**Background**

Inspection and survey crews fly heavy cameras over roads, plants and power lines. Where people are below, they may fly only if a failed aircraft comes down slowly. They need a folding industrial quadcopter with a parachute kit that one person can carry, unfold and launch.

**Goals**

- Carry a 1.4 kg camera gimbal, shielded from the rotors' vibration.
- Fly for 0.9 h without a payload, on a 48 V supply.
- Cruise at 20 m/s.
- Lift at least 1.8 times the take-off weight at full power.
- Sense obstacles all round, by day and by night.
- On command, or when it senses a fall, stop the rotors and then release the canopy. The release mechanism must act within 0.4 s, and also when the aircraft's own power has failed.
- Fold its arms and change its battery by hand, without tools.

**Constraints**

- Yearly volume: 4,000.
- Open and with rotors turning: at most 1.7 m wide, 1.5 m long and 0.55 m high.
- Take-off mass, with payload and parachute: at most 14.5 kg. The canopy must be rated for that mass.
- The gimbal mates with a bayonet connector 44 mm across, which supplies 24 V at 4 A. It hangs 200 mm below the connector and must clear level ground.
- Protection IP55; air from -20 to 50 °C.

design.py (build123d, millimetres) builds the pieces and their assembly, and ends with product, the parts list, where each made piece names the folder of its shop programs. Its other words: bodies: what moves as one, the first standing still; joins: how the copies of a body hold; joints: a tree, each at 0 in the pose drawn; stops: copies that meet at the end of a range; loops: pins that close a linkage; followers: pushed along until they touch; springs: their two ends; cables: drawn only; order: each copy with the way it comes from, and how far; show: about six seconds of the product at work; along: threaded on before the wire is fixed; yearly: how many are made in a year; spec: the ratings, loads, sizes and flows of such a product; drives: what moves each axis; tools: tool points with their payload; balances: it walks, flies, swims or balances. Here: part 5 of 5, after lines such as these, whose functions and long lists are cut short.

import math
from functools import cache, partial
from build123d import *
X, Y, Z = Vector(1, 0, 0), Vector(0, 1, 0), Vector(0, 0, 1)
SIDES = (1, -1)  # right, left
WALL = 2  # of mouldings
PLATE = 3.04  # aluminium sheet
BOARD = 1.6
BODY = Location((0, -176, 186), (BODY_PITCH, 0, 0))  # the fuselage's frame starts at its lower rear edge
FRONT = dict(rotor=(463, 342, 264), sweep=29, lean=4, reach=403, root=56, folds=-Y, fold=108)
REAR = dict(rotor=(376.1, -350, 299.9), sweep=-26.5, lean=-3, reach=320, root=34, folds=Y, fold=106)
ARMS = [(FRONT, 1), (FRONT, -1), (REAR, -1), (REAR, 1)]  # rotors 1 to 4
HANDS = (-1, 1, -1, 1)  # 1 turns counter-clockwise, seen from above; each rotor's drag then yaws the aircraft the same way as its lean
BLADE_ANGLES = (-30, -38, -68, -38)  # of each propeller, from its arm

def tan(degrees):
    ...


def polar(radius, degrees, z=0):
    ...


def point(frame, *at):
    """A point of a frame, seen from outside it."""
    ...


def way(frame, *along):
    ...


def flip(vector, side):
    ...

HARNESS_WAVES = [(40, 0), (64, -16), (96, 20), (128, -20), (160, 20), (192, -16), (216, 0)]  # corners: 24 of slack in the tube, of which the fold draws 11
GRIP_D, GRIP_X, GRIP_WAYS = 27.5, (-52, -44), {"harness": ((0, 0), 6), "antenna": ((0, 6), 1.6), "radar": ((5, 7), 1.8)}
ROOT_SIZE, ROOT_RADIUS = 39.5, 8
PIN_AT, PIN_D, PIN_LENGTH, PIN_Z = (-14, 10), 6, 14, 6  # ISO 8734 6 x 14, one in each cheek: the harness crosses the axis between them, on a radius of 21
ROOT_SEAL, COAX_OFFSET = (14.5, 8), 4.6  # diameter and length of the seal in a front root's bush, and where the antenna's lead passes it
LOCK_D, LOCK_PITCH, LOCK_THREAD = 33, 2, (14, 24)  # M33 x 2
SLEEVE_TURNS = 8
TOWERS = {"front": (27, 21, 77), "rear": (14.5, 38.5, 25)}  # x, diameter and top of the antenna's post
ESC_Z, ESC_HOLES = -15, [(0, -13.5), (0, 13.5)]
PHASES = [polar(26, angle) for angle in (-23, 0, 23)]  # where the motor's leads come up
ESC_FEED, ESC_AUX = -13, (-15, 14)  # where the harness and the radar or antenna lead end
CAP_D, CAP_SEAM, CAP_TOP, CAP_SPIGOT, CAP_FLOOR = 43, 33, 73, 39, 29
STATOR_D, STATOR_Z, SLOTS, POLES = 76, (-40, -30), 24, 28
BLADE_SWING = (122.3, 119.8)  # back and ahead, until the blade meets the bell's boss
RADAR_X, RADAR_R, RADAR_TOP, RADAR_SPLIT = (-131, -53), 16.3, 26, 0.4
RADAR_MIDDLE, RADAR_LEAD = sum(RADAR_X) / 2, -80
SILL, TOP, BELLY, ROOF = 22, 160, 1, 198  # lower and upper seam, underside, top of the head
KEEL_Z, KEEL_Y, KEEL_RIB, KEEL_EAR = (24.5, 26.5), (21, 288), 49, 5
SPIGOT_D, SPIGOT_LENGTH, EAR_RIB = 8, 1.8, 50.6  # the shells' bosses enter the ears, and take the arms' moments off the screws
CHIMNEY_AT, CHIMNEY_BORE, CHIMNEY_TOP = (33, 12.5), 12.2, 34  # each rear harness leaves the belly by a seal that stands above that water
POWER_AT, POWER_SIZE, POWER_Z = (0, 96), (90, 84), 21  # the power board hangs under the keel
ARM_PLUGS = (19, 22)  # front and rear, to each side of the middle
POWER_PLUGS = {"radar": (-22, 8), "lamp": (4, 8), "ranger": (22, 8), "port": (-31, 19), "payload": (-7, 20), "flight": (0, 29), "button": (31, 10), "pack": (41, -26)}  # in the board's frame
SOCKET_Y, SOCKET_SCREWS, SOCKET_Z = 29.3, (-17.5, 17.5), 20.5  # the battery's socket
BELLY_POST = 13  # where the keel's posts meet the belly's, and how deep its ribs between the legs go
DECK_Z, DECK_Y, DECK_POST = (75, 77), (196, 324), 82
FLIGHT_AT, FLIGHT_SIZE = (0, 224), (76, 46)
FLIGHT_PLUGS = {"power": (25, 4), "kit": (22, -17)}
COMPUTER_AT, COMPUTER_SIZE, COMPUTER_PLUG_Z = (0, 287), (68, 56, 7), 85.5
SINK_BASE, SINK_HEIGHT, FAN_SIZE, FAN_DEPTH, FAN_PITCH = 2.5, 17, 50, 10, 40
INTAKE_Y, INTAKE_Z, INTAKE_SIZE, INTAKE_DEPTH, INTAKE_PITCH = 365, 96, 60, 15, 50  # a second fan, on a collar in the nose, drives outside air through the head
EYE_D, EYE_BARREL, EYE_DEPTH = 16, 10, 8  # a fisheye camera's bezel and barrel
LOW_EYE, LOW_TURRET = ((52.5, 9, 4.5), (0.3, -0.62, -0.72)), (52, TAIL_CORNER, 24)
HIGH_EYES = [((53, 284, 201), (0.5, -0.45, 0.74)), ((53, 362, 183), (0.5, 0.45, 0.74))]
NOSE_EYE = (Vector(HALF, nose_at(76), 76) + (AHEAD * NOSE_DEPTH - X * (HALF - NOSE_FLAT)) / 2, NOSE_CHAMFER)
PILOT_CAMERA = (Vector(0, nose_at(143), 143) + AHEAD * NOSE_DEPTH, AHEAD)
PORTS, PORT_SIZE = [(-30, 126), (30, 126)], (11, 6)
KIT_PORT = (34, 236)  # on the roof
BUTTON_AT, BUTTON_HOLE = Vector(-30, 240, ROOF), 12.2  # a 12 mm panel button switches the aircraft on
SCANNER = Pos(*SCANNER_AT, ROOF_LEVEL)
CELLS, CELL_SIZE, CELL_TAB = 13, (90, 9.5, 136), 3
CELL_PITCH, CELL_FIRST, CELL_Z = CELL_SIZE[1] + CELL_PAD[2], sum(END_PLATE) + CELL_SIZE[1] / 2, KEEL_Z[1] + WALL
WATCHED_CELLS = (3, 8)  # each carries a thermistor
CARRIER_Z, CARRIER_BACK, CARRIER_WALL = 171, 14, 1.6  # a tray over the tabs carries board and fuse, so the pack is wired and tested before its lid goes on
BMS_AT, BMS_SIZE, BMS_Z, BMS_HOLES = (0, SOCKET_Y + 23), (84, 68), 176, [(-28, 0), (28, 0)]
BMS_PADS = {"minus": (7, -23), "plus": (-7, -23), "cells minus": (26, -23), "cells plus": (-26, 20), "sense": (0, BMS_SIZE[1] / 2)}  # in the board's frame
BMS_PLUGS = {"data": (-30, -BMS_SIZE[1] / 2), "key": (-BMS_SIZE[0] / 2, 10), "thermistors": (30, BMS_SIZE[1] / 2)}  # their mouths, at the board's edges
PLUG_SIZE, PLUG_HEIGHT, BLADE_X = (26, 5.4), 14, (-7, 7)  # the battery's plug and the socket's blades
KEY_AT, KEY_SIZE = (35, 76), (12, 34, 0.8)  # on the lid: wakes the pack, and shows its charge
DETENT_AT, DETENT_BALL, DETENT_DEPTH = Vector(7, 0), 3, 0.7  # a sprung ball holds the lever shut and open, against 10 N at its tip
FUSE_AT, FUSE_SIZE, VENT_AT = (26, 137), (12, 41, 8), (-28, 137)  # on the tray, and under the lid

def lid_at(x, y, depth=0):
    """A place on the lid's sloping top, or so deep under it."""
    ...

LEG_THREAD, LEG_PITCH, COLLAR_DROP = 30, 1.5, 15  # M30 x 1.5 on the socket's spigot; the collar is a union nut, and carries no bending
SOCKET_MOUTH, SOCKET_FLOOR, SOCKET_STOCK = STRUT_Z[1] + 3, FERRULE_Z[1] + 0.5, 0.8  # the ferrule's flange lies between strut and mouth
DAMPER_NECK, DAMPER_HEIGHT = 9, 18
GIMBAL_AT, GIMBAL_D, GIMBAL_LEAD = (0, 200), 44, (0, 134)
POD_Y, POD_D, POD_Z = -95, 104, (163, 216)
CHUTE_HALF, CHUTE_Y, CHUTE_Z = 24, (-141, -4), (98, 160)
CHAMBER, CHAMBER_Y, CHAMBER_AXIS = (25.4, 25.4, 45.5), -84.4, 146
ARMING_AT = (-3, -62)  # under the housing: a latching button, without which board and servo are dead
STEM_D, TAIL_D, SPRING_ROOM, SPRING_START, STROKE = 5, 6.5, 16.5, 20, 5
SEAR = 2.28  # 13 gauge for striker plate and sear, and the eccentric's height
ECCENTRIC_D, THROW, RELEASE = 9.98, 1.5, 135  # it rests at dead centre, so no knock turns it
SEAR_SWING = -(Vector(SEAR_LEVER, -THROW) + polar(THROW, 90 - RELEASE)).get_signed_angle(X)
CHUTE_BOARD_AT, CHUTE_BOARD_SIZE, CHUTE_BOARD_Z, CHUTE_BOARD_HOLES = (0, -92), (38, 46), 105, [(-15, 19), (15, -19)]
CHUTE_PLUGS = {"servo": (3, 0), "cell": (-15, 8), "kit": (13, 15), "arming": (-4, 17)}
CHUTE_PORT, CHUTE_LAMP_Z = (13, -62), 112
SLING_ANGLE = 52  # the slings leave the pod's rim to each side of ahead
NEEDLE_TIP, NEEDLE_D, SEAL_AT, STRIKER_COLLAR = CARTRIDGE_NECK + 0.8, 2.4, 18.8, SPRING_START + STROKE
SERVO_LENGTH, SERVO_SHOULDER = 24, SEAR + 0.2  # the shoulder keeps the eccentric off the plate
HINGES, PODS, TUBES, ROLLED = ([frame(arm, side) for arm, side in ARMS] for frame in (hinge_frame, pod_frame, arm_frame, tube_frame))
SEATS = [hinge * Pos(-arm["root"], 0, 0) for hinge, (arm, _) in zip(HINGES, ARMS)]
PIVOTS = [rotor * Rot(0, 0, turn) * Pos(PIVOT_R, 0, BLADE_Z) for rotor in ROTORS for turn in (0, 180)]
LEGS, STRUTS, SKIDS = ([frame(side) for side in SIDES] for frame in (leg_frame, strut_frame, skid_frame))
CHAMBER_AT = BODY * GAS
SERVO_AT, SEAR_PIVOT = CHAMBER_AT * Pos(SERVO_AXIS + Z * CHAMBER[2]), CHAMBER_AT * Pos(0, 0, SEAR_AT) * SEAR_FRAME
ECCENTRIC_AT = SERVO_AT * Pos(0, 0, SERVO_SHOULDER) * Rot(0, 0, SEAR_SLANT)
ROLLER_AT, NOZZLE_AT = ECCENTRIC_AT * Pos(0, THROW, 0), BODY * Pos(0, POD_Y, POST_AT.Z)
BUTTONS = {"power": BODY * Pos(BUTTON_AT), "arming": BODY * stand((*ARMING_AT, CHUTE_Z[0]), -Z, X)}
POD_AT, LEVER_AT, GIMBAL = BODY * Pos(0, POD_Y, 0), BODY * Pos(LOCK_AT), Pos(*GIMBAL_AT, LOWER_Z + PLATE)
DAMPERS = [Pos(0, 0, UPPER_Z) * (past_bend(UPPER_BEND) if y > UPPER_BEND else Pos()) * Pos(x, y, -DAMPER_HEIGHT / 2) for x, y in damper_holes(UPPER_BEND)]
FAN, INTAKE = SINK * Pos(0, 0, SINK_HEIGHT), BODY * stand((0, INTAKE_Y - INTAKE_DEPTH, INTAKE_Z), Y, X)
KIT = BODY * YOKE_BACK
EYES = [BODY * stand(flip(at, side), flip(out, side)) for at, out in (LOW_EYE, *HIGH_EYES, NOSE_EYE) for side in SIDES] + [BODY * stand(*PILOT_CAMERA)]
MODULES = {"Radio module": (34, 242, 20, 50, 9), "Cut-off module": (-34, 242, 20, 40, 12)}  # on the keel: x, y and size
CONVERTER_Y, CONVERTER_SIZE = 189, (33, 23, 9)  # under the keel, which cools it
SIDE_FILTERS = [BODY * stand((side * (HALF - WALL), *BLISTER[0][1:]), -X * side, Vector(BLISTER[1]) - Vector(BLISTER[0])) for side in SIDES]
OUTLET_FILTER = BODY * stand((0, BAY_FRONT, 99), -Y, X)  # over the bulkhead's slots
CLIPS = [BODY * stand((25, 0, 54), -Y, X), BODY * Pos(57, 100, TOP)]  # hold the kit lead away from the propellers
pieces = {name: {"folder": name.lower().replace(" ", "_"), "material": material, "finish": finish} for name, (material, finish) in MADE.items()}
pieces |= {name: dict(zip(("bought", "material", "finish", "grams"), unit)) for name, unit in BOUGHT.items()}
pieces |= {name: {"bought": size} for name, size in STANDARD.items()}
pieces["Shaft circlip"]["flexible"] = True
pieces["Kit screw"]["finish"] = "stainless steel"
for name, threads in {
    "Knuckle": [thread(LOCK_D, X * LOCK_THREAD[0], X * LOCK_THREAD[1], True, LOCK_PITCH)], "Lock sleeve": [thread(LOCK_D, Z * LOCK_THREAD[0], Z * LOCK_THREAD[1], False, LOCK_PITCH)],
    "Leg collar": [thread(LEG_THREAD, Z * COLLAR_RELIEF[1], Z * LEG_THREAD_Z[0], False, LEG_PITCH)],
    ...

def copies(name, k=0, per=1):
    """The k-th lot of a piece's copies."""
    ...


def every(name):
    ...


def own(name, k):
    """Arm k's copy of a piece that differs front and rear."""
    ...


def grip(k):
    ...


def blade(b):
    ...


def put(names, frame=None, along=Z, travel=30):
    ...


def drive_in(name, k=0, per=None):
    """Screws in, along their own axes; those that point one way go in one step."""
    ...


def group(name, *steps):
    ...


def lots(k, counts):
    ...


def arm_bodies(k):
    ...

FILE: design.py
def arm_joins(k):
    n, m, hub = k + 1, k % 2 + 1, f"Stator hub-{k + 1}"
    joins = [*([pin, own("arm root", k), "press"] for pin in (*copies("Hinge pin", k, 2), f"Root dowel-{n}")), [own("arm tube", k), f"Knuckle-{n}", "glue"],
             [f"Tube key-{n}", f"Knuckle-{n}", "press"], [grip(k), own("arm tube", k), "press"], [f"Motor mount-{n}", own("arm tube", k), "clamp"],
             *([washer, bush, "press"] for washer, bush in zip(copies("Hinge spring", k, 2), copies("Hinge bush", k, 2))),
             [own("arm tube", k), f"Motor mount-{n}", "glue"], [f"Stator core-{n}", hub, "glue"], [f"Bearing spacer-{n}", hub, "glue"], [f"Thermal pad-{n}", f"Motor mount-{n}", "glue"],
             [own("harness bush", k), own("arm root", k), "press"], [f"Knuckle bush-{n}", f"Knuckle-{n}", "press"], [f"Bus capacitor-{n}", f"Speed controller-{n}", "solder"],
             *([grommet, f"Motor mount-{n}", "press"] for grommet in copies("Grommet", k, 3)), *([one, own("pod cover", k), "glue"] for one in (f"Pod gasket-{n}", own("lamp lens", k))),
             [f"Magnet ring-{n}", f"Bell-{n}", "glue"], [f"Motor shaft-{n}", f"Bell-{n}", "press"], [f"Shaft circlip-{n}", f"Motor shaft-{n}", "snap"],
             *([bush, f"Knuckle-{n}", "press"] for bush in copies("Hinge bush", k, 2)), *([outer, hub, how] for outer, how in zip(copies("Bearing outer ring", k, 2), ("press", "glue"))),
             *([inner, f"Motor shaft-{n}", "press"] for inner in copies("Bearing inner ring", k, 2))]
    if k < 2:
        return joins + [[f"Root seal-{m}", own("harness bush", k), "press"], [f"Link antenna-{m}", own("pod cover", k), "glue"], [f"Arm radar-{m}", f"Radar cover-{m}", "glue"], [f"Radar cover-{m}", own("arm tube", k), "clamp"],
                        [f"Radar clamp-{m}", own("arm tube", k), "clamp"], *([window, f"Radar cover-{m}", "glue"] for window in copies("Radar window", k, 2))]
    return joins + [[f"Antenna seat-{m}", own("pod cover", k), "glue"], [f"Satellite antenna-{m}", f"Antenna seat-{m}", "glue"], [f"Antenna cap-{m}", f"Antenna seat-{m}", "glue"]]


def leg_joins(k):
    n, socket = k + 1, f"{('Right', 'Left')[k]} leg socket-1"
    return [[f"Leg key-{n}", socket, "press"], [f"Collar ring-{n}", socket, "press"], [f"Strut-{n}", f"Ferrule-{n}", "glue"], [f"Strut-{n}", f"Tee-{n}", "glue"],
            *([pin, f"{host}-{n}", "press"] for pin, host in zip(copies("Strut pin", k, 2), ("Tee", "Ferrule"))),
            [f"Skid-{n}", f"Tee-{n}", "glue"], *([cap, f"Skid-{n}", "press"] for cap in copies("Skid cap", k, 2))]


def joint(name, kind, on, moves, frame, along=Z, **more):
    return {"name": name, "type": kind, "on": on, "moves": moves, "at": tuple(frame.position), "axis": tuple(way(frame, along)), **more}


def stowed(k, turns=0):
    """The sleeve run back, and both blades laid along the arm; the front ones point outside the legs."""
    arm, side = ARMS[k]
    return {f"sleeve {k + 1}": 360 * SLEEVE_TURNS, f"rotor {k + 1}": 90 - 20 * side * (arm is FRONT) - BLADE_ANGLES[k] + 360 * turns, f"blade {2 * k + 1}": 90, f"blade {2 * k + 2}": -90}


def arm_joints(k):
    n, arm, (back, ahead) = k + 1, ARMS[k][0], BLADE_SWING
    swing = [-back, ahead] if HANDS[k] > 0 else [-ahead, back]
    return [joint(f"fold {n}", "hinge", "fuselage", f"arm {n}", HINGES[k] * Pos(*PIN_AT, 0), range=[0, arm["fold"]], after=stowed(k),
                  holds_by=[f"Hinge spring-{2 * n}", own("arm root", k)]),
            joint(f"sleeve {n}", "screw", f"arm {n}", f"sleeve {n}", HINGES[k], X, range=[0, 360 * SLEEVE_TURNS], pitch=LOCK_PITCH,
                  holds_by=[f"Sleeve ring-{n}", f"Knuckle-{n}"]),
            joint(f"rotor {n}", "hinge", f"arm {n}", f"rotor {n}", PODS[k] * Pos(0, 0, STATOR_Z[0])),
            *(joint(f"blade {b + 1}", "hinge", f"rotor {n}", f"blade {b + 1}", PIVOTS[b], range=swing, holds_by=[f"Blade spring-{b + 1}", blade(b)]) for b in (2 * k, 2 * k + 1))]


def leg_bodies(k):
    return {f"leg {k + 1}": lots(k, {"Ferrule": 1, "Strut": 1, "Strut pin": 2, "Tee": 1, "Skid": 1, "Skid cap": 2}), f"collar {k + 1}": copies("Leg collar", k)}


def leg_joints(k):
    """For transport, the collar is unscrewed and the leg pulled out."""
    n, mouth = k + 1, LEGS[k] * Pos(0, 0, SOCKET_MOUTH)
    undone = 360 * COLLAR_DROP / LEG_PITCH  # past this the leg takes its collar along
    return [joint(f"leg {n}", "slide", "fuselage", f"leg {n}", mouth, -Z, range=[0, COLLAR_DROP], comes_out=True, lifted=True, after={f"collar {n}": undone}, holds_by=[f"Leg collar-{n}", f"Ferrule-{n}"]),
            joint(f"collar {n}", "screw", "fuselage", f"collar {n}", mouth, -Z, range=[0, undone], pitch=LEG_PITCH, comes_out=True,
                  holds_by=[f"Collar ring-{n}", f"Leg collar-{n}"])]


def arm_groups(k):
    n, m, pod, hinge, tube = k + 1, k % 2 + 1, PODS[k], HINGES[k], TUBES[k]
    upper, lower = map(list, zip(copies("Bearing outer ring", k, 2), copies("Bearing inner ring", k, 2)))
    aerial = [put(f"Link antenna-{m}", pod, -Z, 100)] if k < 2 else [put(f"{name}-{m}", pod, Z, 50) for name in ("Antenna seat", "Satellite antenna", "Antenna cap")]
    windows = [put(window, tube, Y * side) for window, side in zip(copies("Radar window", k, 2), SIDES)]
    radar = [put(f"@radar {n}", tube), put(f"Radar clamp-{m}", tube, -Z), *drive_in("Radar screw", k, 4)] if k < 2 else []
    return [
        group(f"bell {n}", put(f"Bell-{n}"), put(f"Motor shaft-{n}", pod), put(lower, pod), put(f"Magnet ring-{n}", pod)),
        group(f"motor {n}", put(f"Stator hub-{n}"), put(upper, pod, -Z), put(f"Bearing spacer-{n}", pod, -Z), put([f"Stator core-{n}", f"Stator winding-{n}"], pod, -Z),
              put(f"@bell {n}", pod, -Z, 40), put(f"Shaft circlip-{n}", pod)),
        group(f"sleeve {n}", put(f"Lock sleeve-{n}"), put(f"Sleeve ring-{n}", hinge, X, 15)),
        group(f"tube {n}", put(f"Knuckle-{n}"), *(put(copy, hinge, up) for name in ("Hinge bush", "Hinge spring") for copy, up in zip(copies(name, k, 2), (Z, -Z))),
              put(f"Tube key-{n}", hinge, -X, 45), put(f"Knuckle bush-{n}", hinge, X, 50), put(f"@sleeve {n}", hinge, X, 60), put(own("arm tube", k), hinge, X, 40),
              put(grip(k), hinge, X, 40)),
        group(f"cover {n}", put(own("pod cover", k)), foam_on(f"Pod gasket-{n}"), *aerial),
        *([group(f"radar {n}", put(f"Radar cover-{m}"), put(f"Arm radar-{m}", tube, -Z, 40), *windows)] if k < 2 else []),
        group(f"propeller {n}", put(f"Propeller hub-{n}"), put(copies("Blade spring", k, 2), pod), put([blade(2 * k), blade(2 * k + 1)], pod), put(copies("Blade washer", k, 2), pod)),
        group(f"arm {n}", put(f"Motor mount-{n}"), put(f"@motor {n}", pod, -Z), *drive_in("Motor screw", k, 4), put([f"Thermal pad-{n}", *copies("Grommet", k, 3)], pod),
              put(f"Speed controller-{n}", pod), *drive_in("Controller screw", k, 2), put(f"Bus capacitor-{n}", pod), put(f"@tube {n}", ROLLED[k]), put(f"@cover {n}", pod, Z, 50),
              *drive_in("Clamp screw", k, 2), put(own("lamp lens", k), pod, X), *drive_in("Lamp screw", k, 1), *radar),
        group(f"root {n}", put(own("arm root", k)), put(f"Root dowel-{n}", hinge, -X)),
    ]


def leg_groups(k):
    n, strut, skid, (lower, upper) = k + 1, STRUTS[k], SKIDS[k], copies("Strut pin", k, 2)
    return [group(f"socket {n}", put(f"{('Right', 'Left')[k]} leg socket-1"), put(f"Leg key-{n}", strut, Y, 15), put(f"Collar ring-{n}", strut, -Z)),
            group(f"skid {n}", put(f"Tee-{n}"), put(f"Skid-{n}", skid, Z, 220), *(put(cap, skid, end) for cap, end in zip(copies("Skid cap", k, 2), (Z, -Z)))),
            group(f"leg {n}", put(f"Ferrule-{n}"), put(f"Strut-{n}", strut, -Z, 40), put(upper, strut, X, 15), put(f"Leg collar-{n}", strut, -Z, 240),
                  put(f"@skid {n}", strut, -Z, 40), put(lower, strut, X, 15))]


def arm_on(k):
    """The harness is fed through the root and sealed; the fork's lead-ins squeeze the wave washers, and a pin is pressed into each cheek."""
    seal = put(f"Root seal-{k + 1}", HINGES[k], X, 50) if k < 2 else put(f"Harness grommet-{4 - k}", BODY, Z, 10)
    return [seal, put(f"@arm {k + 1}", HINGES[k], X, 40), *(put(pin, HINGES[k], Z * end, 20) for pin, end in zip(copies("Hinge pin", k, 2), SIDES))]

def on_spigots(name, along, travel):
    """In along the fuselage, then sideways on to the right shell's spigots."""
    return {"put": [name], "path": [tuple(way(BODY, -X * (SPIGOT_LENGTH + 0.4))), tuple(way(BODY, along * travel))]}


def foam_on(*beads):
    return {"put": list(beads), "in_place": "poured"}


def eyes_in(*numbers):
    return [put([f"Camera-{n}", f"Camera lens-{n}"], EYES[n - 1]) for n in numbers]


def bush_in(k):
    """Through the frame's open side, then out along the arm."""
    length, opening = (37, Z) if k < 2 else (15, -Z)
    return {"put": [own("harness bush", k)], "path": [tuple(way(HINGES[k], -X * length)), tuple(way(BODY, opening * 50))]}


def roots_on(*arms):
    return [step for k in arms for step in (put(f"@root {k + 1}", HINGES[k], X), *drive_in("Root bolt", k, 4), bush_in(k))]


order = [
    *(lot for k in range(4) for lot in arm_groups(k)), *(lot for k in range(2) for lot in leg_groups(k)),
    group("beam", put("Front beam-1"), foam_on("Beam gasket-1"), *roots_on(0, 1)),
    group("yoke", put("Rear yoke-1"), *roots_on(2, 3)),
    group("avionics", put("Avionics deck-1"), put("Isolator pad-1", BODY, -Z), put("Inertial module-1", BODY, -Z), put("Flight controller-1", BODY), *drive_in("Flight board screw"),
          put("Vision computer-1", BODY), put("Heat sink-1", BODY), *drive_in("Sink screw"), put(["Fan frame-1", "Fan rotor-1"], BODY), *drive_in("Fan screw")),
    *(group(f"{side} shell", put(f"{side.title()} shell-1"), put(f"Side filter-{k + 1}", SIDE_FILTERS[k])) for k, side in enumerate(("right", "left"))),
    group("bulkhead", put("Bulkhead-1"), foam_on("Bulkhead gasket-1"), put("Outlet filter-1", OUTLET_FILTER)),
    group("head", put("Head cover-1"), foam_on("Head gasket-1"), *eyes_in(3, 4, 5, 6), put(["Scanner base-1", "Scanner dome-1"], SCANNER), *drive_in("Scanner screw"), put("Port-3", BODY),
          put("Lock base-1", BODY, -Z, 50), *drive_in("Lock screw"), put(["Detent plunger-1", "Detent ball-1"], BODY, -Z, 50), put(["Power switch-1", "Power button-1"], BODY),
          put("Switch nut-1", BODY, -Z, 50)),
    group("nose", put("Nose cover-1"), foam_on("Nose gasket-1"), *eyes_in(7, 8, 9), put("Intake filter-1", BODY, -Y, 60),
          put(["Intake fan frame-1", "Intake fan rotor-1"], BODY, -Y, 50), *drive_in("Intake screw")),
    group("tail", put("Tail panel-1"), foam_on(*copies("Tail gasket", 0, 2))),
    group("belly", put("Belly cover-1"), foam_on("Belly gasket-1", *lots(0, {"Sill gasket": 2, "Drain gasket": 2})), *eyes_in(1, 2),
          put(["Belly radar-1", "Landing lamp-1", "Range finder-1", "Port-1", "Port-2"], BODY, -Z), put(copies("Port cover", 0, 2), BODY, -Z)),
    group("battery lid", put("Battery lid-1"), put("Pack vent-1", BODY, -Z),
          put(["Pack key-1", *copies("Strap sleeve", 0, 2)], BODY), put("Battery handle-1", BODY), put(copies("Strap washer", 0, 2), BODY), *drive_in("Strap screw")),
    group("cells", put("End plate-1"), *(put(f"{name}-{k + 1}", BODY, Y, 5) for k in range(CELLS) for name in ("Cell", "Cell pad")), put(copies("Cell thermistor", 0, 2), BODY)),
    # The plug comes with its leads. They and the stack's strips are soldered into the board from above, and the pack is tested open; only the key's long lead goes on to the lid.
    group("battery", put("Battery case-1"), put("Battery plug-1", BODY, -Z), *drive_in("Plug screw"), put("@cells", BODY, Z, 150), put("Board carrier-1", BODY),
          put(["Battery board-1", "Pack fuse-1"], BODY), *drive_in("Battery board screw"), put("@battery lid", BODY)),
    group("gimbal plate", put("Gimbal plate-1"), put("Gimbal connector-1", GIMBAL), *drive_in("Connector screw"),
          *(put(copies("Damper", k, 2), DAMPERS[2 * k]) for k in range(2))),
    group("striker", put("Striker-1"), put("Striker seal-1", CHAMBER_AT, -Z)),
    group("release", put("Striker plate-1"), put(["Servo case-1", "Servo output-1"], CHAMBER_AT, -Z), *drive_in("Servo screw")),
    group("eccentric", put("Eccentric-1"), put(["Roller inner ring-1", "Roller outer ring-1"], CHAMBER_AT)),
    group("post", put("Nozzle screw-1"), put("Piston seal-1", BODY)),
    # The cocking screw draws the striker back while the sear is swung into its groove; the cartridge goes in last.
    # Both faces of the sear, its pivot and the striker's groove get a lasting PTFE grease for -40 to 120 C.
    group("inflator", put("Gas chamber-1"), put("@striker", CHAMBER_AT, Z, 45), put("Striker spring-1", CHAMBER_AT), put("@release", CHAMBER_AT), *drive_in("Plate screw"),
          put("Sear-1", CHAMBER_AT) | {"turn": {"at": tuple(SEAR_PIVOT.position), "axis": tuple(way(SEAR_PIVOT, -Z)), "angle": SEAR_SWING}}, put("Sear sleeve-1", CHAMBER_AT),
          *drive_in("Sear screw"), put("@eccentric", CHAMBER_AT), put("Eccentric washer-1", CHAMBER_AT), *drive_in("Eccentric screw"), put("Cartridge seal-1", CHAMBER_AT, -Z),
          put("Cartridge-1", CHAMBER_AT, -Z)),
    group("parachute deck", put("Parachute deck-1"), put("@inflator", BODY, -Z), *drive_in("Chamber screw"), put(copies("Parachute cheek", 0, 2), BODY, -Z),
          *drive_in("Deck screw", 1, 4)),
    group("parachute base", put("Parachute housing-1"), put("Port-4", BODY, -Z), put("Status lamp-1", BODY, Y, 8), put(["Arming switch-1", "Arming button-1"], BODY, -Z),
          put(["Switch nut-2", "Parachute vent-1"], BODY, Z, 70), put("Parachute board-1", BODY, Z, 70),
          *drive_in("Parachute board screw"), put("Parachute cell-1", BODY, X, 5), put(copies("Nut bar", 0, 2), KIT, Y, 50), put("Parachute bracket-1", KIT, -Z),
          *drive_in("Housing screw"), foam_on("Parachute gasket-1")),
    put("Keel-1"), foam_on("Keel gasket-1"), put("Battery socket-1", BODY, -Z), *drive_in("Socket screw"), put("Socket seal-1", BODY), put([*copies("Ejector", 0, 2), "Payload converter-1"], BODY, -Z),
    put("Power board-1", BODY, -Z), *drive_in("Power board screw"),
    put(["Radio module-1", "Cut-off module-1"], BODY), put("@right shell", BODY, X), *drive_in("Keel screw", 0, 1),
    # Each frame is screwed to the right shell as soon as it stands in its groove or on its spigots.
    put("@bulkhead", BODY, -X, 130), *drive_in("Shell screw", 1, 2), put("@avionics", BODY, -X, 130), *drive_in("Shell screw", 0, 2),
    on_spigots("@yoke", -Y, 80), *drive_in("Frame screw", 0, 2), on_spigots("@beam", Y, 140), *drive_in("Frame screw", 1, 2),
    put("@left shell", BODY, -X, 80), *drive_in("Frame screw", 1, 4), *drive_in("Shell screw", 1, 4), *drive_in("Keel screw", 1, 1),
    put("Gimbal bracket-1", GIMBAL, -Z), *drive_in("Bracket screw"), put("@gimbal plate", GIMBAL, -Z), put("Long grommet-1", GIMBAL, -Z),
    # Head, nose, tail and belly are still open while the leads of arms and gimbal are plugged into power board, radio and vision computer.
    *(step for k in range(4) for step in arm_on(k)),
    put("@nose", BODY, Y, 50), put("@head", BODY, Z, 60), *drive_in("Cover screw"),
    put("@tail", BODY, -Y), put("@belly", BODY, -Z, 40), *drive_in("Belly screw"), *drive_in("Tail screw"),
    *(put(f"@socket {k + 1}", BODY, X * side) for k, side in enumerate(SIDES)), *drive_in("Leg screw"), *drive_in("Long leg screw"),
    *(put(f"@leg {k + 1}", LEGS[k], -Z, 45) for k in range(2)),
    *(step for k in range(4) for step in (put(f"@propeller {k + 1}", PODS[k], -Z), *drive_in("Blade screw", k, 2))),
    put("@parachute base", KIT), *drive_in("Kit screw"), put("@parachute deck", BODY, Z, 90), *drive_in("Deck screw", 0, 4),
    put("Pod-1", BODY), put("@post", BODY, Z, 70), put("Piston-1", BODY, Z, 120), put("Canopy-1", BODY, Z, 120), put("Pod lid-1", BODY), put("Cocking plug-1", BODY, -Y, 15),
    put("Straight plug-1", BODY, -Z), put("Angled plug-1", BODY), *(put(clip, at, Z, 8) for clip, at in zip(copies("Cable clip", 0, 2), CLIPS)),
    put("@battery", BODY, Z, 180), put("Lock lever-1", BODY), put("Lock spring-1", BODY), put("Lock pivot-1", BODY),
]


def cable(d, colour, *runs, bend=5):
    """A cable along runs of (body, frame, corner, ...); each corner is rounded to so many diameters, or to what there is room for."""
    bodies, corners = zip(*((body, point(frame, at)) for body, frame, *places in runs for at in places))
    legs = [end - start for start, end in zip(corners, corners[1:])]
    turns = [0, *(tan(a.get_angle(b) / 2) for a, b in zip(legs, legs[1:])), 0]
    through = [(bodies[0], corners[0], legs[0].normalized())]
    for k in range(1, len(legs)):
        radius = min(bend * d, *(legs[n].length / (turns[n] + turns[n + 1]) for n in (k - 1, k)))
        through += [(bodies[k], corners[k] + leg.normalized() * sign * radius * turns[k], leg.normalized()) for leg, sign in ((legs[k - 1], -1), (legs[k], 1))]
    through.append((bodies[-1], corners[-1], legs[-1].normalized()))
    through = [one for one, after in zip(through, through[1:]) if (after[1] - one[1]).length > 0.4] + through[-1:]
    return {"d": d, "finish": f"{colour} rubber", "through": [[body, tuple(at), tuple(along)] for body, at, along in through]}


def inside(d, colour, *corners, side=1, body="fuselage"):
    return cable(d, colour, (body, BODY, *(flip(at, side) for at in corners)))


POWER_BACK, POWER_FRONT = (POWER_AT[1] + end * POWER_SIZE[1] / 2 for end in (-1, 1))
UNDER_RIBS = BELLY_POST - 3.6


def forward(x):
    """From the power board's front plug, under the keel's two ribs."""
    return (x, POWER_FRONT, 17), (x, 143, 17), (x, 158, UNDER_RIBS), (x, 218, UNDER_RIBS)


def plug(name, above=4):
    """A top-entry plug under the power board, in the fuselage's frame."""
    x, y = POWER_PLUGS[name]
    return Vector(POWER_AT[0] - x, POWER_AT[1] + y, POWER_Z - BOARD - above)


def under(at, z):
    return Vector(at.X, at.Y, z)


def gripped(k, lead):
    """A lead's run through the harness grip."""
    return f"arm {k + 1}", ROLLED[k], *((x, *GRIP_WAYS[lead][0]) for x in (GRIP_X[0] - 8, GRIP_X[1] + 12))


def arm_cables(k):
    (arm, side), name, pod, hinge = ARMS[k], f"arm {k + 1}", PODS[k], HINGES[k]
    top, aux = ESC_Z + BOARD, Vector(*ESC_AUX, ESC_Z + BOARD + 4)
    ahead = [(ARM_PLUGS[0], POWER_FRONT, 16), (ARM_PLUGS[0], 144, 16), (21, 160, UNDER_RIBS), (21, 218, UNDER_RIBS), (22, 284, 15)]
    trunk = ahead if arm is FRONT else [(ARM_PLUGS[1], POWER_BACK, 16), *((*CHIMNEY_AT, z) for z in (10.4, CHIMNEY_TOP - 3, CHIMNEY_TOP + 4)), (31, 18.5, 134)]
    entry = (-arm["root"] - 26, 0, 0) if arm is FRONT else (-arm["root"] - 1, 0, 0)
    harness = cable(6, "black", ("fuselage", BODY, *(flip(at, side) for at in trunk)), ("fuselage", hinge, entry, (-27, 0, 0)),
                    (name, hinge, (22, 0, 0), *((*at, 0) for at in HARNESS_WAVES)), (name, pod, (ESC_FEED - 8, 0, 1.2), (ESC_FEED, 0, top + 0.5)))
    phases = [cable(2.5, colour, (name, pod, at + Z * ESC_Z, at + Z * (STATOR_Z[1] + 2))) for at, colour in zip(PHASES, ("red", "yellow", "blue"))]
    if arm is REAR:
        x = TOWERS["rear"][0]
        return [harness, *phases, cable(2, "black", (name, pod, (x, 0, CAP_FLOOR), (x, 0, 6), under(aux, 6), aux))]
    x, up = TOWERS["front"][0], -COAX_OFFSET * side
    coax = cable(1.4, "brown", ("fuselage", BODY, (34 + 4 * side, 267, 31), (34 + 4 * side, 282, 34)), ("fuselage", hinge, (-arm["root"] - 18, 0, up), (-27, 0, up)),
                 (name, hinge, (22, 0, up), *((x, 0.45 * y, up) for x, y in HARNESS_WAVES)), gripped(k, "antenna"), (name, pod, (x, 0, 5), (x, 0, TOWERS["front"][2] - WALL - 52)))
    radar = cable(1.6, "black", (name, TUBES[k], (RADAR_LEAD, 0, RADAR_TOP - WALL - 7), (RADAR_LEAD, 0, 9.5)), gripped(k, "radar"), (name, pod, under(aux, 5), aux))
    return [harness, *phases, coax, radar]


def to_computer(d, y, *corners, side=1):
    """Ends on one of the vision computer's two sides."""
    return inside(d, "black", *corners, under(Vector(corners[-1]), COMPUTER_PLUG_Z), (COMPUTER_SIZE[0] / 2, y, COMPUTER_PLUG_Z), side=side)


def behind(eye, depth):
    return Vector(eye[0]) - Vector(eye[1]).normalized() * depth


def tab(k, x, above=1.5):
    """Over the tab of the k-th cell."""
    return Vector(x, CELL_FIRST + CELL_PITCH * k, CELL_Z + CELL_SIZE[2] + CELL_TAB + above)


def battery_cables():
    lead, mouth, low, rise = partial(inside, body="battery"), BMS_Z - 2.2, tab(0, 0, 0.4).Z, tab(5, 0).Y + CELL_PITCH / 2
    pad_at = {name: Vector(BMS_AT[0] - x, BMS_AT[1] + y, BMS_Z) for name, (x, y) in BMS_PADS.items()}
    data, key, probe = (Vector(BMS_AT[0] - x, BMS_AT[1] + y, mouth) for x, y in BMS_PLUGS.values())
    links = [lead(0.8, "grey", tab(k, (-1) ** k * 22, 0.4), tab(k + 1, (-1) ** k * 22, 0.4)) for k in range(CELLS - 1)]  # copper strips, 20 wide

    def sense(k):
        """From the k-th link to its own pin of the tap plug."""
        lane, y = 1.25 * ((CELLS - 2) / 2 - k), tab(k, 0).Y + CELL_PITCH / 2
        along = [(lane, y, low)] if abs(y - rise) > 1 else []
        return lead(0.8, "white", ((-1) ** k * 22, y, low), *along, (lane, rise, low), (lane, rise, mouth), (lane, pad_at["sense"].Y, mouth))

    front, back = (Vector(FUSE_AT[0], FUSE_AT[1] + end * FUSE_SIZE[1] / 2, CARRIER_Z + FUSE_SIZE[2] / 2) for end in (1, -1))
    minus, plus, last, over = pad_at["cells minus"], pad_at["cells plus"], tab(CELLS - 1, FUSE_AT[0], 0), BMS_Z + BOARD + 4.2
    poles = [lead(0.8, "grey", tab(0, minus.X, 0.4), under(minus, low), minus), lead(0.8, "grey", last, under(last, front.Z), front),
             lead(0.8, "grey", back, back - Y * 10, under(back - Y * 20, over), under(plus, over), plus + Z * BOARD)]  # such strips too, with tails for the board's holes
    feeds = [lead(4, colour, pad_at[name], (x, SOCKET_Y, KEEL_Z[1] + PLUG_HEIGHT)) for name, colour, x in zip(("minus", "plus"), ("black", "red"), BLADE_X)]
    loop = [(key.X + 5, key.Y), (-10, key.Y), (-10, KEY_AT[1]), KEY_AT]  # 100 of slack, for the lid to lie beside the pack
    signals = [lead(2, "black", data, (data.X, 10.5, mouth), (0, 10.5, mouth), (0, SOCKET_Y, mouth), (0, SOCKET_Y, KEEL_Z[1] + PLUG_HEIGHT)),
               lead(1.6, "black", key, key + X * 5, *((*at, over + 1.7) for at in loop), lid_at(*KEY_AT).position)]
    for n, k in enumerate(WATCHED_CELLS):
        start, y, pin = tab(k, -4, 0.7 - CELL_TAB), rise + 6 + 4 * n, probe + X * (1.5 - 3 * n)
        signals.append(lead(1, "white", start, (-8.8, start.Y, start.Z), (-8.8, y, start.Z), (-8.8, y, mouth), (pin.X, y, mouth), pin))
    return [*links, *map(sense, range(CELLS - 1)), *poles, *feeds, *signals]


def sling(side):
    """From the pod's rim, down the fuselage's side, to a loop round a front arm's root."""
    rim, seat, half = Vector(0, POD_Y, POD_Z[1] - 6), SEATS[side < 0] * Pos(5, 0, 0), ROOT_SIZE / 2 + 2.6
    out = polar(1, 90 - SLING_ANGLE)
    line = cable(2.5, "black", ("fuselage", BODY, *(flip(at, side) for at in (rim + out * 50.3, rim + out * 61, (67.5, 50, 166), (68, 113, 128), (69, 210, 83)))),
                 ("fuselage", seat, (0, half, -side * (half - 4))))
    return [line, cable(3, "orange", ("fuselage", seat, (0, 0, half), *((0, y * half, z * half) for y, z in ((1, 1), (1, -1), (-1, -1), (-1, 1))), (0, -1, half)), bend=3.3)]


def safety_cord(damper, side):
    """A loop through a damper and round both plates' edges, which catches the payload if the dampers tear."""
    high, out = DAMPER_HEIGHT / 2 + PLATE + 5, side * 16
    return cable(1.2, "black", ("fuselage", damper, (out, 0, 0.3), (out, 0, high), (0, 0, high), (0, 0, -high), (out, 0, -high), (out, 0, -0.3)), bend=3.3)


# Rails
#   48 V: 13 cells in series, linked by copper strips 20 x 0.8, through the pack's 125 A fuse and the battery board's switch and shunts, on 6 mm2 PTFE wire to the power board;
#     25 A in hover without a payload, 60 A rated, 104 A peak.
#   48 V drives: behind the power board's cut-off switch, a 40 A fuse and an XT30 plug for each arm; 15 A rated and 26 A peak to each speed controller and its bank of 3 x 150 uF.
#   24 V, 4 A, from the payload converter behind a 3 A fuse: the gimbal connector, by way of the vision computer's plug.
#   12 V, 4 A, from the power board behind a 3 A fuse: vision computer (with both fans, scanner and cameras), radio, and the landing lamp behind a resettable fuse.
#   5.3 V for flight, 1 A, from a converter and fuse of its own on 48 V: flight controller with the inertial module.
#   5 V for the cut-off module, from a third converter and fuse on 48 V: it can stop the drives when the flight rail has failed.
#     When 48 V has failed, the parachute's cell feeds this module, on a core of its own in the kit lead.
#   5 V for accessories, 2 A, from the 12 V rail: belly radar and range finder; each belly port and the kit port behind a resettable fuse.
#   12 V, 5 V and 3.3 V on each speed controller: gate drivers, processor, position lamp, and the arm's radar or satellite receiver.
#   3.7 V, 1.2 A: the parachute's own cell, charged through the kit lead; behind the arming button its board, status lamp, a 5 V step-up converter for the cut-off module and, through a load switch, the servo.
# Drives and inputs
#   Each motor: three phase leads of 2 mm2 PTFE wire from its speed controller, which commutates without sensors, and limits the current by its shunt and thermistor.
#   Each arm's harness: two PTFE cores of 1.5 mm2 for 48 V, and the drives' CAN pair, which the flight controller isolates; it also carries the radars' and receivers' data.
#   Pack key: wakes the battery, and shows its charge. The pack reports charge, current, cells and temperatures over its four signal pins and an isolated serial line;
#     in flight it only warns, so that the aircraft returns or lands, and opens its switch for nothing but a short circuit. The flight controller also measures the 48 V itself,
#     and throttles the drives back to 60 A before the battery board overheats.
#   Power button: held for a second, it sets a latch on the power board, which enables the 12 V and the 5 V rails and closes the cut-off switch; no current for flight passes the button.
#     The flight controller clears the latch when the button is held on the ground. The vision computer enables the payload converter.
#   Stop: the cut-off module's output opens the power board's switch, which takes all four drives off the battery. The kit lead reaches that module directly, and asks for this before the canopy is fired.
#   Two fans, scanner and nine cameras: one lead each to the vision computer. Link antennas: one coaxial cable each from the radio.
cables = [
    *(one for k in range(4) for one in arm_cables(k)), *battery_cables(), *(one for side in SIDES for one in sling(side)),
    *(inside(4, colour, (x, SOCKET_Y + 3.5, SOCKET_Z - 5.3), (0.8 * x, POWER_BACK, 15.5)) for x, colour in zip(BLADE_X, ("black", "red"))),
    inside(2, "black", (-12, SOCKET_Y + 2, SOCKET_Z - 6), (-20, 36, 9.2), (-41, 56, 7.5), under(plug("pack"), 7.5), plug("pack")),  # the pack's data
    inside(3.4, "black", plug("flight"), under(plug("flight"), 5), (0, 146, 5), *forward(0)[2:], (0, 236, UNDER_RIBS), (0, 236, 46), (45.5, 228, 56), (45.5, 228, 104), *(Vector(*FLIGHT_AT, z) + FLIGHT_PLUGS["power"] for z in (104, DECK_POST + 6))),
    to_computer(2.5, 292, *forward(3.1), (5, 242, UNDER_RIBS), (5, 242, 52), (44, 292, 58), side=-1),
    *(inside(2, "black", *forward(5.5), (10, 229, UNDER_RIBS), (10, 229, 31), (24, 229, 31), side=side) for side in SIDES),  # radio, cut-off module
    inside(2, "black", plug("payload"), under(plug("payload"), 7), (9, 150, 7), (9, 171, 7), (9, 183, 7), (9, 183, KEEL_Z[0] - CONVERTER_SIZE[2])),
    to_computer(2, 280, (9, 196, KEEL_Z[0] - CONVERTER_SIZE[2]), (9, 196, 7), (14, 246, 7), (14, 246, 54), (46, 280, 60)),  # 24 V, on to the gimbal connector
    inside(1.6, "black", BUTTON_AT - Z * 23, under(BUTTON_AT, 140), (-46, 232, 110), (-46, 232, 58), (-15, 236, 50), (-15, 236, 6), (-13, 128, 6), under(plug("button"), 6), plug("button")),
    inside(1.6, "black", (22, 98, 4.8), under(plug("radar"), 4.8), plug("radar")),
    inside(1.6, "black", (0, 40, 5), (-4, 56, 5.5), under(plug("lamp"), 5.5), plug("lamp")),
    inside(1.6, "black", (-26, 34.5, 5), under(plug("ranger"), 5.5), plug("ranger")),
    *(inside(1.6, "black", (PORTS[1][0], PORTS[1][1] - PORT_SIZE[1] / 2, 5.5), under(plug("port"), 5.5), plug("port"), side=side) for side in SIDES),
    *(to_computer(1.2, 276, behind(LOW_EYE, EYE_DEPTH), behind(LOW_EYE, 15), (37.3, 38, 10.5), (37.3, 134, 10.5), (26, 152, 9), (30, 274, 9), (30, 274, 40), (43, 276, 58),
                  side=side) for side in SIDES),
    *(to_computer(1.2, y, behind(eye, EYE_DEPTH), behind(eye, 16), (45, y, 125), side=side) for eye, y in zip(HIGH_EYES, (268, 302)) for side in SIDES),
    *(inside(1.2, "black", behind(NOSE_EYE, EYE_DEPTH), behind(NOSE_EYE, 16), (42, 328, COMPUTER_PLUG_Z), (42, 307, COMPUTER_PLUG_Z), (34, 307, COMPUTER_PLUG_Z),
             side=side) for side in SIDES),
    inside(1.2, "black", behind(PILOT_CAMERA, EYE_DEPTH), behind(PILOT_CAMERA, 50), (0, 335, 120), (0, 335, COMPUTER_PLUG_Z), (0, 315, COMPUTER_PLUG_Z)),
    to_computer(3, 284, *(point(BODY.inverse() * SCANNER, 0, 0, z) for z in (0, -22)), (48, 284, 128), side=-1),
    to_computer(1.2, 297, (FAN_SIZE / 2, 297, 109), (40, 297, 109), side=-1),  # fan
    to_computer(1.2, 311, (INTAKE_SIZE / 2, INTAKE_Y - 8, 100), (40, INTAKE_Y - 8, 100), (40, 311, 100), side=-1),  # intake fan
    to_computer(2, 292, (40, 260, 35.5), (40, 260, 48), (42, 292, 62)),  # radio
    cable(3, "black", ("fuselage", Pos(), (-7, GIMBAL_AT[1] - 18, 244), (-24, 136, 247), (-24, 136, 213), (*GIMBAL_LEAD, 213), (*GIMBAL_LEAD, 290)),
          ("fuselage", BODY, (46, 284, 58), (46, 284, COMPUTER_PLUG_Z), (34, 284, COMPUTER_PLUG_Z))),
    inside(2, "black", (0, 247, COMPUTER_PLUG_Z), (0, 259, COMPUTER_PLUG_Z)),
    inside(1.6, "black", (-13, 216, 65), (-45.5, 216, 65), (-45.5, 216, COMPUTER_PLUG_Z), (-38, 216, COMPUTER_PLUG_Z)),  # inertial module
    inside(1.6, "black", (KIT_PORT[0] - 3, KIT_PORT[1], ROOF - 8), (KIT_PORT[0] - 3, KIT_PORT[1], 160), (-45.5, 221, 115), (-45.5, 221, 56), (-34, 228, 50), (-34, 228, KEEL_Z[1] + 12)),
    inside(2, "black", (*KIT_PORT, ROOF - 8), (*KIT_PORT, 150), *(Vector(*FLIGHT_AT, z) + FLIGHT_PLUGS["kit"] for z in (115, DECK_POST + 6))),
    *(inside(1, colour, (3 + x, CHAMBER_Y - CHAMBER[2] + SERVO_LENGTH, 123), *(Vector(*CHUTE_BOARD_AT, z) + CHUTE_PLUGS["servo"] + X * x for z in (123, CHUTE_BOARD_Z + 6)))
      for x, colour in ((-1.25, "brown"), (0, "red"), (1.25, "orange"))),
    *(inside(1, colour, (-18.5, -84 + y, 119), Vector(*CHUTE_BOARD_AT, CHUTE_BOARD_Z + 6) + CHUTE_PLUGS["cell"] + Y * y) for y, colour in ((-1, "red"), (1, "black"))),
    *(inside(0.8, colour, (x, CHUTE_Y[0] + 7.5, CHUTE_LAMP_Z), (x, -124, CHUTE_LAMP_Z), (x, -115, CHUTE_BOARD_Z + 3.5)) for x, colour in ((-1.2, "red"), (1.2, "black"))),
    *(inside(1, "red", (ARMING_AT[0] + x, ARMING_AT[1], CHUTE_Z[0] + 23), (ARMING_AT[0] + x, ARMING_AT[1], 128),
             *(Vector(*CHUTE_BOARD_AT, z) + CHUTE_PLUGS["arming"] + X * x / 4 for z in (128, CHUTE_BOARD_Z + 6))) for x in (-2.5, 2.5)),
    inside(2, "black", (*CHUTE_PORT, CHUTE_Z[0] + 8), (*CHUTE_PORT, 120), *(Vector(*CHUTE_BOARD_AT, z) + CHUTE_PLUGS["kit"] for z in (120, CHUTE_BOARD_Z + 6))),
    cable(3, "black", ("fuselage", BODY, (*CHUTE_PORT, CHUTE_Z[0] - 15.8), (*CHUTE_PORT, 70), (25, -3, 70), (25, -3, 46), (25, -8, 28), (52, -7, 28), (52, -7, 68), (60, -7, 98),
                       (57, -8, TOP + 3), (57, 120, TOP + 3), (69, 175, 166), (69, KIT_PORT[1], ROOF + 4.3), (KIT_PORT[0] + 14, KIT_PORT[1], ROOF + 4.3)), bend=3.4),  # the kit lead
    *(safety_cord(DAMPERS[k], side) for k, side in ((0, 1), (3, -1))),
]

ROTOR_SPEED = 4400 * 6  # degrees a second; there each propeller lifts 77 N and takes 2.2 N m and 26 A


def each_arm(move, seconds, **more):
    return {"move": {name: value for k in range(4) for name, value in move(k).items()}, "seconds": seconds, **more}


def spun(k, turns):
    return {name: value for name, value in stowed(k, HANDS[k] * turns).items() if name.startswith("rotor")}


show = [each_arm(lambda k: spun(k, 4), 2, steady=True), each_arm(lambda k: stowed(k, HANDS[k] * 4), 0.6), each_arm(lambda k: {f"fold {k + 1}": ARMS[k][0]["fold"] - 8}, 1),
        each_arm(lambda k: {f"fold {k + 1}": 0}, 1), each_arm(lambda k: {name: 0 for name in stowed(k) if not name.startswith("rotor")}, 0.6),
        each_arm(lambda k: spun(k, 6), 1, steady=True)]
product = {
    "name": "Industrial quadcopter with parachute kit",
    "yearly": 4000,
    "pieces": pieces,
    "bodies": {"fuselage": ["Keel-1"], **{name: body for k in range(4) for name, body in arm_bodies(k).items()}, **leg_bodies(0), **leg_bodies(1),
               "fan": ["Fan rotor-1"], "intake fan": ["Intake fan rotor-1"], "battery lock": ["Lock lever-1"], "detent": ["Detent ball-1"],
               "battery": ["Battery case-1", "Battery lid-1", "Battery board-1", "Battery plug-1", "Battery handle-1", "Pack fuse-1", "Pack vent-1", *every("Battery board screw"),
                           *every("Plug screw"), *every("Strap screw"),
                           *lots(0, {"Board carrier": 1, "Cell": CELLS, "Cell pad": CELLS, "End plate": 1, "Cell thermistor": 2, "Pack key": 1, "Strap sleeve": 2, "Strap washer": 2})],
               "power button": ["Power button-1"], "arming button": ["Arming button-1"],
               "eccentric": ["Eccentric-1", "Roller inner ring-1", "Servo output-1", "Eccentric washer-1", "Eccentric screw-1"], "roller": ["Roller outer ring-1"], "sear": ["Sear-1"],
               "striker": ["Striker-1", "Striker seal-1"], "canopy": ["Canopy-1", "Piston-1", "Pod lid-1"]},
    "joins": [*(join for k in range(4) for join in arm_joins(k)),
              *([f"Camera-{n + 1}", f"{cover} cover-1", "glue"] for n, cover in enumerate(["Belly"] * 2 + ["Head"] * 4 + ["Nose"] * 3)),
              *([unit, "Belly cover-1", "glue"] for unit in ("Belly radar-1", "Landing lamp-1", "Range finder-1", "Port-1", "Port-2")), ["Port-3", "Head cover-1", "glue"],
              *([f"Port cover-{n}", f"Port-{n}", "press"] for n in (1, 2)),  # soft plugs, which a fingernail pulls out
              ["Long grommet-1", "Gimbal bracket-1", "press"], ["Isolator pad-1", "Avionics deck-1", "glue"], ["Inertial module-1", "Isolator pad-1", "glue"],
              *([f"{name}-1", "Keel-1", "glue"] for name in MODULES), ["Payload converter-1", "Keel-1", "glue"], ["Intake filter-1", "Nose cover-1", "glue"],
              ["Cable clip-1", "Tail panel-1", "glue"], ["Cable clip-2", "Right shell-1", "glue"], ["Pack fuse-1", "Board carrier-1", "glue"], ["Pack vent-1", "Battery lid-1", "glue"],
              ["Battery lid-1", "Battery case-1", "weld"], ["Battery plug-1", "Battery case-1", "glue"], ["Board carrier-1", "Battery case-1", "glue"],
              *([f"Cell-{k + 1}", other, "glue"] for k in range(CELLS) for other in ("Battery case-1", f"Cell pad-{k + 1}")), ["End plate-1", "Cell-1", "glue"],
              *([f"Cell thermistor-{n + 1}", f"Cell-{k + 1}", "glue"] for n, k in enumerate(WATCHED_CELLS)), ["Pack key-1", "Battery lid-1", "glue"], ["Socket seal-1", "Battery socket-1", "press"],
              *([f"{cover} gasket-1", f"{cover} cover-1", "glue"] for cover in ("Head", "Belly", "Nose")), ["Keel gasket-1", "Keel-1", "glue"], ["Beam gasket-1", "Front beam-1", "glue"],
              *([bead, host, "glue"] for name, host in (("Sill", "Belly cover-1"), ("Drain", "Belly cover-1"), ("Tail", "Tail panel-1")) for bead in copies(f"{name} gasket", 0, 2)),
              *([grommet, "Keel-1", "press"] for grommet in copies("Harness grommet", 0, 2)),
              ["Side filter-1", "Right shell-1", "glue"], ["Side filter-2", "Left shell-1", "glue"], ["Outlet filter-1", "Bulkhead-1", "glue"],
              ["Bulkhead gasket-1", "Bulkhead-1", "glue"],
              *(join for k in range(2) for join in leg_joins(k)),
              *([damper, plate, "snap"] for damper in copies("Damper", 0, 4) for plate in ("Gimbal bracket-1", "Gimbal plate-1")),
              *([unit, "Parachute housing-1", "glue"] for unit in ("Port-4", "Parachute cell-1", "Status lamp-1", "Parachute gasket-1", "Parachute vent-1")),
              ["Cocking plug-1", "Parachute housing-1", "press"],
              ["Roller inner ring-1", "Eccentric-1", "glue"],
              *(["Canopy-1", other, "glue"] for other in ("Pod lid-1", "Piston-1")),  # a patch is stuck to each, and a short tether leads from it to the canopy
              ["Straight plug-1", "Port-4", "press"], ["Angled plug-1", "Port-3", "press"]],  # plugged in, and held by the sockets' springs

    "joints": [*(one for k in range(4) for one in arm_joints(k)), *leg_joints(0), *leg_joints(1), joint("fan", "hinge", "fuselage", "fan", FAN),
               joint("intake fan", "hinge", "fuselage", "intake fan", INTAKE),
               joint("battery lock", "hinge", "fuselage", "battery lock", LEVER_AT, range=[0, 90], holds_by=["Detent ball-1", "Lock lever-1"]),
               joint("detent", "slide", "fuselage", "detent", LEVER_AT * Pos(DETENT_AT), -Z, range=[0, DETENT_DEPTH + 0.1]),
               joint("battery", "slide", "fuselage", "battery", BODY * Pos(0, 100, 100), range=[0, 175], comes_out=True, after={"battery lock": 90}, holds_by="hand"),
               *(joint(f"{name} button", "slide", "fuselage", f"{name} button", at, -Z, range=[0, 1.5], holds_by=[f"{name.title()} {part}-1" for part in ("switch", "button")])
                 for name, at in BUTTONS.items()),
               joint("release", "hinge", "fuselage", "eccentric", ECCENTRIC_AT, -Z, range=[0, RELEASE]), joint("roller", "hinge", "eccentric", "roller", ROLLER_AT),
               joint("sear", "hinge", "fuselage", "sear", SEAR_PIVOT, -Z, range=[0, SEAR_SWING]),
               joint("striker", "slide", "fuselage", "striker", CHAMBER_AT, -Z, range=[0, STROKE], after={"release": RELEASE}),
               joint("canopy", "slide", "fuselage", "canopy", POD_AT * Pos(0, 0, POD_Z[1]), range=[0, 120], loose=True)],  # the gas blows it out, and it unfolds on its slings
    "stops": [*({"joint": f"fold {k + 1}", "at": 0, "between": [f"Knuckle-{k + 1}", own("arm root", k)]} for k in range(4)),
              {"joint": "striker", "at": STROKE, "between": ["Striker-1", "Gas chamber-1"]}],
    "loops": [{"between": ["sear", "roller"], "type": "slot", "at": tuple(point(ROLLER_AT, 0, 0, SEAR / 2)), "axis": tuple(way(ROLLER_AT, Z)), "along": tuple(way(SEAR_PIVOT, X))}],
    "followers": [{"joint": "detent", "between": ["Detent ball-1", "Lock lever-1"], "toward": -1}],
    "springs": [{"copy": "Striker spring-1", "from": ["fuselage", tuple(point(CHAMBER_AT, 0, 0, CHAMBER[2]))], "to": ["striker", tuple(point(CHAMBER_AT, 0, 0, STRIKER_COLLAR + 2))]}],
    "drives": [*({"joint": f"rotor {k + 1}", "by": [f"Stator core-{k + 1}", f"Magnet ring-{k + 1}"], "rated": 1.3, "peak": 2.25, "speed": ROTOR_SPEED} for k in range(4)),
               {"joint": "fan", "by": ["Fan frame-1", "Fan rotor-1"], "rated": 0.001, "peak": 0.002, "speed": 30000},
               {"joint": "intake fan", "by": ["Intake fan frame-1", "Intake fan rotor-1"], "rated": 0.002, "peak": 0.004, "speed": 36000},
               {"joint": "release", "by": ["Servo case-1", "Servo output-1"], "rated": 0.3, "peak": 0.45, "speed": 500}],
    "tools": [{"on": "Gimbal connector-1", "at": tuple(point(GIMBAL, 0, 0, -9)), "payload_kg": 1.4}],
    "balances": True,
    "cables": cables,
    "order": order,
    "show": show,
    # IP55: foam gaskets close head, belly, motor pods and the parachute's housing; every air way has a filter, every harness a seal, and the units in the skin are sealed.
    # The battery bay is a wet room with a tight floor, which drains through two pipes; all boards are varnished, and their plugs sealed with gel once mated.
    "spec": {"grams": 10540, "volts": 48, "ip": 55, "run_hours": 0.9,
             "loads": [{"on": "Gimbal connector-1", "newtons": 14, "way": (0, 0, -1)}, {"in": "Gas chamber-1", "bar": 60},
                       *({"on": f"Motor mount-{k + 1}", "newtons": 77, "way": tuple(way(PODS[k], Z))} for k in (0, 2))]},
}
